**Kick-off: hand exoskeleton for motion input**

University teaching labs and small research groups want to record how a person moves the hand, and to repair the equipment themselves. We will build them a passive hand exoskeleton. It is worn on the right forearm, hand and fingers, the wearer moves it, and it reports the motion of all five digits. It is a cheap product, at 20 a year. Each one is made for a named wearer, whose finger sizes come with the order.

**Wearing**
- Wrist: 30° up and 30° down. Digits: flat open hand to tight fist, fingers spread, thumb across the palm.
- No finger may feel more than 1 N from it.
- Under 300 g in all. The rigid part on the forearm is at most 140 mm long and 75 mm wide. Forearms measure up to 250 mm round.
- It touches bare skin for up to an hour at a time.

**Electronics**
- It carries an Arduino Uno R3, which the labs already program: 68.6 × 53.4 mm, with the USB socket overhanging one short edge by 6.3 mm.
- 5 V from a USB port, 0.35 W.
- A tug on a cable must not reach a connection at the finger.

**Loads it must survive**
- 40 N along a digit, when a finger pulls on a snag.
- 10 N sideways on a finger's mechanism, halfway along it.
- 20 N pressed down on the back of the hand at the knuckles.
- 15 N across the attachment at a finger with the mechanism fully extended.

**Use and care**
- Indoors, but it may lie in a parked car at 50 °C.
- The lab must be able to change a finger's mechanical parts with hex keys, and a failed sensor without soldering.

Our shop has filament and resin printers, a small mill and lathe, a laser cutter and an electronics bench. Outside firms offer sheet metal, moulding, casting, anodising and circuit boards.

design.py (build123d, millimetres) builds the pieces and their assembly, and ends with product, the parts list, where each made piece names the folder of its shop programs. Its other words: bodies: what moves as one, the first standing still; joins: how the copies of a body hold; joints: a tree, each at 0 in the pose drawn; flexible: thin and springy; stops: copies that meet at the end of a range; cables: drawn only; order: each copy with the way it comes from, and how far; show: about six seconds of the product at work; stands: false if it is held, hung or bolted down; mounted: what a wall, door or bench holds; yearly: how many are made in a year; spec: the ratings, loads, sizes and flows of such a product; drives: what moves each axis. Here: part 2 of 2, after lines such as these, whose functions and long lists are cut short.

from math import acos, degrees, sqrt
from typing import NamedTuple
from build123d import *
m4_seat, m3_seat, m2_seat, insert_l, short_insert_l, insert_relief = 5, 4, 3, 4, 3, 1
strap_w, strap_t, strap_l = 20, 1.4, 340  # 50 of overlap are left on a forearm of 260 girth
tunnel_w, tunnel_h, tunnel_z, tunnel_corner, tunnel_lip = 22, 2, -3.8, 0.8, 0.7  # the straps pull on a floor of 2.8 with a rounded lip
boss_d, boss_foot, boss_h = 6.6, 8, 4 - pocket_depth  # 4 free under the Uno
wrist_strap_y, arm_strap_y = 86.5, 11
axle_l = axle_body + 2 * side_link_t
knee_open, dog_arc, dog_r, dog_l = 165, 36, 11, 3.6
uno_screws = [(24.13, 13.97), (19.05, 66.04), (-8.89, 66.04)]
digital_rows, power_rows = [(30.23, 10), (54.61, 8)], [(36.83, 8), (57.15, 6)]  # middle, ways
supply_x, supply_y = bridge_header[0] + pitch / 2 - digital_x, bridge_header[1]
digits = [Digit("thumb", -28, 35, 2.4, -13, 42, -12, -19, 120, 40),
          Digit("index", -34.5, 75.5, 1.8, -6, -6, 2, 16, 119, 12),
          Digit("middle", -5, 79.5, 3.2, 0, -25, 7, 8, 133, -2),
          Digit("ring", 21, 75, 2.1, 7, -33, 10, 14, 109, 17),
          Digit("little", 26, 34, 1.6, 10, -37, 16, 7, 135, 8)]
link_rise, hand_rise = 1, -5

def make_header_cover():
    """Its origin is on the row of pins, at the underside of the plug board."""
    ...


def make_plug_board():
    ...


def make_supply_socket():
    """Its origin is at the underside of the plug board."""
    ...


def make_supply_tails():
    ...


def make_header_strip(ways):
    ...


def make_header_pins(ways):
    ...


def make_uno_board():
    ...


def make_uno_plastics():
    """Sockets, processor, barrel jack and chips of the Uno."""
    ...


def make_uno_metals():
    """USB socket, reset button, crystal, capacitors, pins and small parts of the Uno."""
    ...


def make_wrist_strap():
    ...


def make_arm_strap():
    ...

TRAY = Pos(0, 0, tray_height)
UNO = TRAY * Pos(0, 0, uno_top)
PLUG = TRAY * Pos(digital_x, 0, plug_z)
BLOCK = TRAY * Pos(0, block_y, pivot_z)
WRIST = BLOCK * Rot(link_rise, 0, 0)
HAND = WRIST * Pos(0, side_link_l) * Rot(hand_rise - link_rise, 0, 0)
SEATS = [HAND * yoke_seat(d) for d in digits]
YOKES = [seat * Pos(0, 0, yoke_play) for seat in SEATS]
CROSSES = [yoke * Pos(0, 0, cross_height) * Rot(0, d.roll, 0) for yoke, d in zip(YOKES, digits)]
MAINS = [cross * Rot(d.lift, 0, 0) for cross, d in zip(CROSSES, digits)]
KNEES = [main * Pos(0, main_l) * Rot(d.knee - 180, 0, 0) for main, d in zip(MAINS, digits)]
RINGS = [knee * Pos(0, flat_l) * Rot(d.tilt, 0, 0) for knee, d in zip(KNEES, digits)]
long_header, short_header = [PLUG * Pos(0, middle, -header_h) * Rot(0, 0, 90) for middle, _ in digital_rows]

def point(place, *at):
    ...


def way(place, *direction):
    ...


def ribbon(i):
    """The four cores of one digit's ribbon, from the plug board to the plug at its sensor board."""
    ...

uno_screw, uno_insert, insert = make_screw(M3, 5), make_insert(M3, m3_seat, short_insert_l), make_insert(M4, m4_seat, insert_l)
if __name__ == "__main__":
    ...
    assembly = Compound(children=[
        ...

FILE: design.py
        PLUG * Pos(supply_x, supply_y) * make_supply_socket(),  # Supply socket-1
        PLUG * Pos(supply_x, supply_y) * make_supply_tails(),  # Supply socket tails-1
        long_header * make_header_strip(digital_rows[0][1]),  # Long header strip-1
        long_header * make_header_pins(digital_rows[0][1]),  # Long header pins-1
        PLUG * make_plug_board(),  # Plug board-1
        PLUG * make_header_cover(),  # Header cover-1
        UNO * make_uno_board(),  # Uno board-1
        UNO * make_uno_plastics(),  # Uno sockets and chips-1
        UNO * make_uno_metals(),  # Uno metal parts-1
        *[TRAY * Pos(x, y, boss_h) * uno_insert for x, y in uno_screws],  # Uno insert
        *[UNO * Pos(x, y) * uno_screw for x, y in uno_screws],  # Uno screw
        TRAY * Pos(0, wrist_strap_y, tunnel_z) * make_wrist_strap(),  # Wrist strap-1
        TRAY * Pos(0, arm_strap_y, tunnel_z) * make_arm_strap(),  # Arm strap-1
    ])


def copies(piece, *numbers):
    return [f"{piece}-{n}" for n in numbers]


def share(piece, i, count):
    """The copies of a piece that belong to digit or block i, which has count of them."""
    return copies(piece, *range(i * count + 1, (i + 1) * count + 1))


def printed(folder, colour):
    return {"folder": folder, "material": "PETG", "finish": colour + " plastic"}


def hinge(name, on, moves, place, axis, travel, pose, holder="hand", after=None):
    return {"name": name, "type": "hinge", "on": on, "moves": moves, "at": point(place), "axis": way(place, *axis),
            "range": [end - pose for end in travel], "holds_by": holder, **({"after": after} if after else {})}


def stops(joint, travel, pose, *pair):
    return [{"joint": joint, "at": end - pose, "between": list(pair)} for end in travel]


def put(names, place, direction, travel):
    return {"put": names, "from": way(place, *direction), "travel": travel}


def gesture(seconds, wrist, *shapes):
    move = {"wrist rise": wrist[0], "wrist bend": wrist[1]}
    for d, shape in zip(digits, shapes):
        move |= {f"{d.name} {axis}": angle - pose for axis, angle, pose in zip(("spread", "sway", "lift", "knee", "tilt"), shape, d.pose)}
    return {"move": move, "seconds": seconds}


def fingers(yaws, shape, rolls=(0, 0, 0, 0)):
    """Four fingers, bent alike."""
    return [(yaw, roll, *shape) for yaw, roll in zip(yaws, rolls)]


# From an open hand to a tight fist the fingers use a lift of 40 to -40, 85 to 165 between the links and a tilt of 65 to -70.
# The knee opens to its stop; every other range ends where two pieces meet.
# The sway is 40 each way from a lift of 20 up, 31 with the link level and 12 at -30. Spreading, and the thumb's way across the palm, come from the swivel.
# A finger feels the weight of its linkage and the felt's drag: 0.2 N, and 0.7 N at most with the knee on its outer stop.
rise_travel, bend_travel = (-92, 139), (-103, 111)
sway_travel = (-40, 40)
travels = {"thumb": ((6, 169), (-29, 182), (45.5, knee_open), (-85, 104)),  # spread, lift, knee, tilt
           "index": ((-43, 171), (-50, 169), (17, knee_open), (-85, 104)),
           "middle": ((-56, 25), (-51, 170), (17, knee_open), (-85, 104)),
           "ring": ((-77, 2), (-48, 175), (17, knee_open), (-85, 104)),
           "little": ((-171, -17), (-39, 180), (35, knee_open), (-85, 104))}
raised_lift = 65  # a linkage raised so far is clear of the plate and of its neighbours
spread_lift = 20  # a linkage swivels over the plate at this lift
fanned_left, fanned_right = (75, 25, 5, -5, -20), (20, -30, -52, -65, -75)  # the yaws at which the other digits make way for one
straight, relaxed, clenched = (28, 104, 48), (14, 120, 20), (-32, 130, -68)  # lift, knee, tilt
fist = [(55, -6, -28, 100, -5), *fingers((2, -6, -14, -40), clenched, (4, 2, -5, 6))]

GREY, BLUE, WHITE = "#c3c5cd", "#9bd3e0", "#ecebe6"
UNO_R3 = "Arduino Uno R3 controller 5 V 0.25 W"
X, Y, Z = (1, 0, 0), (0, 1, 0), (0, 0, 1)
ring_names = ["Thumb ring-1", *copies("Finger ring", 1, 2, 3), "Little ring-1"]
uno_parts = ["Uno board-1", "Uno sockets and chips-1", "Uno metal parts-1"]
straps = ["Wrist strap-1", "Arm strap-1"]

bodies = {"forearm": ["Forearm tray-1"],
          "wrist": [*copies("Side link", 1, 2), *copies("Wrist axle", 1, 2), *share("Wrist screw", 0, 4)],
          "hand": ["Hand plate-1", "Clamp bar-2",
                   *[c for piece in ("Clamp insert", "Clamp screw") for c in share(piece, 1, 2)],
                   *[c for piece in ("Yoke insert", "Yoke bush", "Yoke screw") for c in share(piece, 0, len(digits))]]}
# The wrist has no stop and no drag: the plate lies on the wearer's hand by its weight, and off the hand it swings down beside the wrist strap.
# The felt keeps each sway, knee and tilt where the finger left it, so the rings stand ready for putting on; the main links outweigh it, and sink off the hand.
joints = [hinge("wrist rise", "forearm", "wrist", WRIST, X, rise_travel, link_rise, "posed"),
          hinge("wrist bend", "wrist", "hand", HAND, X, bend_travel, hand_rise - link_rise, "posed")]
end_stops = []
# The glue is hot-melt; under the header cover it also grips the ribbons at their solder joints. The felt washers stick by their acrylic backing
joins = [*[[c, host, "press"] for k, host in enumerate(("Forearm tray-1", "Hand plate-1")) for c in share("Clamp insert", k, 2)],
         *[[c, "Forearm tray-1", "press"] for c in share("Uno insert", 0, len(uno_screws))],
         *[[c, other, how] for c in ("Header pins-6", "Long header pins-1") for other, how in (("Plug board-1", "solder"), (uno_parts[1], "press"))],
         ["Supply socket tails-1", "Plug board-1", "solder"], ["Supply socket-1", uno_parts[2], "press"],
         ["Header cover-1", "Plug board-1", "glue"],
         *[[c, "Forearm tray-1", "tie"] for c in straps]]
hand_steps = [{"put": ["Hand plate-1"]}, put(share("Clamp insert", 1, 2), HAND, Z, 10),
              *[put([f"Yoke insert-{i + 1}"], seat, Z, 6) for i, seat in enumerate(SEATS)]]
digit_steps, sensor_steps = {}, []

for i, d in enumerate(digits):
    n, centre, knee, ring_name = d.name, CROSSES[i], KNEES[i], ring_names[i]
    inserts, bushes, cross_screws, hinge_screws = (share(piece, i, 4) for piece in ("Cross insert", "Cross bush", "Cross screw", "Hinge screw"))
    cross_washers, hinge_washers = (share(piece, i, 4) for piece in ("Cross washer", "Hinge washer"))
    flats, hinge_pins, grip_inserts, bar_fixings = (share(piece, i, 2) for piece in ("Flat link", "Hinge pin", "Grip insert", "Grip screw"))
    strips, posts = ([f"Header {part}-{i + 1}", *share(f"Short header {part}", i, 2)] for part in ("strip", "pins"))
    yoke_name, cross_name, main_name, board, socket_name, plug_name = (f"{piece}-{i + 1}" for piece in ("Yoke", "Cross", "Main link", "Sensor board", "Ribbon socket", "Ribbon plug"))
    bodies |= {f"{n} yoke": [yoke_name],
               f"{n} cross": [cross_name, *inserts, *cross_washers, *bushes, *cross_screws],
               f"{n} main link": [main_name, *hinge_washers[:2]],
               f"{n} flat links": [*flats, *hinge_pins, *hinge_screws],
               f"{n} ring": [ring_name, *hinge_washers[2:], f"Grip bar-{i + 1}", *grip_inserts, *bar_fixings, board, socket_name, plug_name, *strips, *posts]}
    spread_travel, lift_travel, knee_travel, tilt_travel = travels[n]
    raised = {f"{n} lift": raised_lift - d.lift}
    alone = {f"{other.name} spread": (fanned_left if k < i else fanned_right)[k] - other.yaw for k, other in enumerate(digits) if k != i} | {f"{n} sway": -d.roll}
    joints += [hinge(f"{n} spread", "hand", f"{n} yoke", SEATS[i], Z, spread_travel, d.yaw, after=alone | {f"{n} lift": spread_lift - d.lift}),
               hinge(f"{n} sway", f"{n} yoke", f"{n} cross", centre, Y, sway_travel, d.roll, [cross_washers[0], yoke_name], raised),
               hinge(f"{n} lift", f"{n} cross", f"{n} main link", MAINS[i], X, lift_travel, d.lift, "posed", alone),
               hinge(f"{n} knee", f"{n} main link", f"{n} flat links", knee, X, knee_travel, d.knee, [hinge_washers[0], flats[0]], raised | {f"{n} tilt": 60 - d.tilt}),
               hinge(f"{n} tilt", f"{n} flat links", f"{n} ring", RINGS[i], X, tilt_travel, d.tilt, [hinge_washers[2], flats[0]], raised)]
    end_stops += [*stops(f"{n} lift", lift_travel[:1], d.lift, main_name, yoke_name if n == "middle" else "Hand plate-1"),
                  *stops(f"{n} knee", [knee_open], d.knee, flats[0], main_name), *stops(f"{n} tilt", tilt_travel, d.tilt, flats[0], ring_name)]
    joins += [[f"Yoke insert-{i + 1}", "Hand plate-1", "press"], *[[c, cross_name, "press"] for c in inserts],
              *[[c, host, "glue"] for host, washers in ((cross_name, cross_washers), (main_name, hinge_washers[:2]), (ring_name, hinge_washers[2:])) for c in washers],
              *[[c, ring_name, "press"] for c in grip_inserts], [plug_name, socket_name, "press"],
              *[[c, board, "solder"] for c in (*posts, socket_name)], *[[*header, "press"] for header in zip(strips, posts)]]
    ends, left, down = [(0, -1, 0), Y, (-1, 0, 0), X], (-1, 0, 0), (0, 0, -1)
    digit_steps[n] = [
        put([yoke_name], YOKES[i], Z, 10), *[put([f"Yoke {part}-{i + 1}"], YOKES[i], Z, 22) for part in ("bush", "screw")],
        {"group": f"{n} cross", "steps": [{"put": [cross_name]}, *[put([c], centre, end, 6) for c, end in zip(inserts + cross_washers, 2 * ends)]]},
        put([f"@{n} cross"], YOKES[i], Z, 12),
        *[put([part[k]], centre, ends[k], 8.5) for k in (0, 1) for part in (bushes, cross_screws)],
        {"group": f"{n} linkage", "steps": [
            {"put": [ring_name]}, put(grip_inserts, RINGS[i], Z, 10), *[put([c], knee, end, 4) for c, end in zip(hinge_washers[2:], ends[2:])],
            put([hinge_pins[1]], knee, left, 28), put([flats[0]], knee, left, 8), put([hinge_screws[2]], knee, left, 10),
            put([hinge_pins[0]], knee, X, 8), put([hinge_screws[0]], knee, left, 10),
            {"group": f"{n} main link", "steps": [{"put": [main_name]}, *[put([c], knee, end, 4) for c, end in zip(hinge_washers[:2], ends[2:])]]},
            put([f"@{n} main link"], knee, X, 28),
            put([flats[1]], knee, X, 8), put(hinge_screws[1::2], knee, X, 10)]},
        put([f"@{n} linkage"], MAINS[i], (0, 0.8, 0.6), 15),
        *[put([part[k]], centre, ends[k], 8.5) for k in (2, 3) for part in (bushes, cross_screws)]]
    sensor_steps += [
        put([f"Grip bar-{i + 1}"], RINGS[i], Z, 8),
        {"group": f"{n} sensor", "steps": [{"put": [board]}, put([socket_name], RINGS[i], down, 6), *[put(list(header), RINGS[i], down, 6) for header in zip(strips, posts)],
                                           {"put": [plug_name], "path": [way(RINGS[i], 0, 4, 0), way(RINGS[i], 0, 0, -12)]}]},
        put([f"@{n} sensor"], RINGS[i], Z, 8), put(bar_fixings, RINGS[i], Z, 13)]

hand_steps += [step for n in ("ring", "middle", "index", "little", "thumb") for step in digit_steps[n]]
order = [{"put": ["Forearm tray-1"]},
         put([*share("Uno insert", 0, len(uno_screws)), *share("Clamp insert", 0, 2)], TRAY, Z, 10),
         put(uno_parts, TRAY, Z, 15), put(share("Uno screw", 0, len(uno_screws)), TRAY, Z, 15),
         # The left side link goes on the tray's axle, the hand's axle into it, the hand over that axle, and the right link on both
         put(["Wrist axle-1"], TRAY, left, axle_l), put(["Side link-1"], TRAY, left, 15), put(["Wrist screw-1"], TRAY, left, 10),
         put(["Wrist axle-2"], TRAY, X, 15), put(["Wrist screw-3"], TRAY, left, 10), {"group": "hand", "steps": hand_steps}, put(["@hand"], HAND, X, axle_l),
         put(["Side link-2"], TRAY, X, 15), put(copies("Wrist screw", 2, 4), TRAY, X, 10),
         # The harness is made on the bench: the ribbons pass through the cover's slots and are soldered in, then the cover goes down.
         # It is plugged into the Uno. Each ribbon is laid into its ring with a long tail, under a loose grip bar.
         # Its sensor board is plugged on in the hand and set into the seat while the ribbon is drawn back; then two screws hold board and grip.
         # Last the ribbons slip into their loops, and the clamp bars close over them.
         {"group": "plug", "steps": [{"put": ["Plug board-1"]}, put(["Header strip-6", "Header pins-6"], TRAY, down, 6),
                                     put(["Long header strip-1", "Long header pins-1"], TRAY, down, 6),
                                     put(["Supply socket-1", "Supply socket tails-1"], TRAY, down, 6), put(["Header cover-1"], TRAY, Z, 15)]},
         put(["@plug"], TRAY, Z, 15),
         *sensor_steps,
         *[step for k, block in enumerate((BLOCK, HAND)) for step in (put([f"Clamp bar-{k + 1}"], block, Z, 10), put(share("Clamp screw", k, 2), block, Z, 15))],
         {"put": straps, "in_place": "threaded"}]

product = {
    "name": "Printed hand exoskeleton",
    "yearly": 20,
    "pieces": {
        "Forearm tray": printed("forearm_tray", GREY),
        "Hand plate": printed("hand_plate", GREY),
        "Clamp bar": printed("clamp_bar", GREY),
        "Side link": printed("side_link", GREY),
        "Yoke": {"folder": "yoke", "material": "aluminium 6061-T6", "finish": "aluminium"},
        "Cross": printed("cross", GREY),
        "Header cover": printed("header_cover", GREY),
        "Main link": printed("main_link", BLUE),
        "Thumb ring": printed("thumb_ring", BLUE),
        "Finger ring": printed("finger_ring", BLUE),
        "Little ring": printed("little_ring", BLUE),
        "Grip bar": printed("grip_bar", BLUE),
        "Flat link": printed("flat_link", WHITE),
        **{piece: {"folder": folder, "material": "felt", "finish": colour + " felt"} for piece, folder, colour in (("Cross washer", "cross_washer", GREY), ("Hinge washer", "hinge_washer", WHITE))},
        "Hinge pin": {"folder": "hinge_pin", "material": "aluminium 6061-T6", "finish": "aluminium"},
        **{piece: {"folder": "cross_bush", "material": "aluminium 6061-T6", "finish": "aluminium"} for piece in ("Cross bush", "Yoke bush")},
        "Wrist axle": {"folder": "wrist_axle", "material": "aluminium 6061-T6", "finish": "aluminium"},
        "Sensor board": {"folder": "sensor_board", "material": "FR4", "finish": "#33352f plastic"},
        "Plug board": {"folder": "plug_board", "material": "FR4", "finish": "#33352f plastic"},
        **{piece: {"bought": f"ISO7380 {size}", "finish": "blackened steel"} for piece, size in (
            ("Clamp screw", "M4x8"), ("Wrist screw", "M4x6"), ("Yoke screw", "M4x8"), ("Cross screw", "M4x8"), ("Hinge screw", "M4x6"), ("Uno screw", "M3x5"))},
        **{piece: {"bought": f"INSERT M4x{insert_l}"} for piece in ("Clamp insert", "Yoke insert", "Cross insert")},
        "Uno insert": {"bought": f"INSERT M3x{short_insert_l}"},
        "Grip insert": {"bought": f"INSERT M2x{short_insert_l}"},
        "Grip screw": {"bought": "ISO4762 M2x12", "finish": "blackened steel"},
        "Header strip": {"bought": "pin header 1 x 8, 2.54 pitch", "material": "PA6", "finish": "black plastic", "grams": 0.15},
        "Header pins": {"bought": "pin header 1 x 8, 2.54 pitch", "material": "brass", "finish": "tin", "grams": 0.3},
        "Long header strip": {"bought": "pin header 1 x 10, 2.54 pitch", "material": "PA6", "finish": "black plastic", "grams": 0.2},
        "Long header pins": {"bought": "pin header 1 x 10, 2.54 pitch", "material": "brass", "finish": "tin", "grams": 0.4},
        "Short header strip": {"bought": "pin header 1 x 2, 2.54 pitch", "material": "PA6", "finish": "black plastic", "grams": 0.04},
        "Short header pins": {"bought": "pin header 1 x 2, 2.54 pitch", "material": "brass", "finish": "tin", "grams": 0.08},
        "Supply socket": {"bought": "socket header 1 x 3, 2.54 pitch", "material": "PA6", "finish": "black plastic", "grams": 0.2},
        "Supply socket tails": {"bought": "socket header 1 x 3, 2.54 pitch", "material": "brass", "finish": "tin", "grams": 0.02},
        "Ribbon socket": {"bought": "JST GH socket SM04B-GHS-TB, 4 ways, 1 A", "material": "PA6", "finish": "black plastic", "grams": 0.17},
        "Ribbon plug": {"bought": "JST GH plug GHR-04V-S with crimp contacts SSHL-002T-P0.2, 4 ways, 1 A", "material": "PA6", "finish": "black plastic", "grams": 0.1},
        "Uno board": {"bought": UNO_R3, "material": "FR4", "finish": "#3a9fa0 plastic", "grams": 12},
        "Uno sockets and chips": {"bought": UNO_R3, "material": "PA6", "finish": "black plastic", "grams": 8},
        "Uno metal parts": {"bought": UNO_R3, "material": "steel", "finish": "tin", "grams": 5},
        **{piece: {"bought": f"hook-and-loop tape {strap_w} x {strap_l}", "material": "fabric", "finish": "black fabric", "grams": 4, "flexible": True} for piece in ("Wrist strap", "Arm strap")},
    },
    "bodies": bodies,
    "joins": joins,
    "joints": joints,
    "stops": end_stops,
    "drives": [],  # passive: the wearer moves every axis
    # Supply: 5 V at the Uno's USB socket, or 7 to 12 V at its jack; about 45 mA for the Uno and 20 mA for the sensors. Unplugging is the stop.
    # Sensor rail: 5 V and ground from the Uno's programming header, through a 100 mA resettable fuse on the plug board; each sensor board makes its own 3.3 V, 4 mA.
    # Each MPU-6050 has a ribbon of supply, clock, data and ground, with a grip and a latching plug at its ring, and an open-drain bus of its own:
    # thumb D2 and D3, index D4 and D5, middle D6 and D7, ring D8 and D9, little D10 and D11.
    "cables": [core for i in range(len(digits)) for core in ribbon(i)],
    "order": order,
    "show": [gesture(1.1, (26, 20), (60, 10, 10, 100, 50), *fingers((10, -10, -30, -48), straight)),
             gesture(0.9, (0, 0), (35, 0, 10, 100, 50), *fingers((2, -2, -8, -20), straight)),
             gesture(1.3, (-26, -20), *fist),
             gesture(0.9, (0, 0), fist[0], (2, 0, *straight), *fist[2:]),
             gesture(1.0, (14, -14), (60, -8, -29, 86, -20), *fingers((4, -8, -20, -38), relaxed, (-12, -4, 6, 15))),
             gesture(0.8, (0, 0), *[d.pose for d in digits])],
    "stands": False,
    "mounted": ["Forearm tray-1"],  # strapped to the forearm
    "spec": {"grams": 230,
             "volts": 5, "watts": 0.35,
             # A finger's full pull on a snagged linkage, a knock on the side of its upper hinge,
             # a push on the plate at the knuckles, and one across a ring against the knee's stop
             "loads": [{"on": "Cross-2", "newtons": 40, "way": way(CROSSES[1], *Y), "at": point(CROSSES[1])},
                       {"on": "Main link-2", "newtons": 10, "way": way(KNEES[1], *X), "at": point(KNEES[1])},
                       {"on": "Hand plate-1", "newtons": 20, "way": way(HAND, 0, 0, -1), "at": point(SEATS[2])},
                       {"on": "Finger ring-1", "newtons": 15, "way": way(KNEES[1], *Z), "at": point(RINGS[1])}]},
}
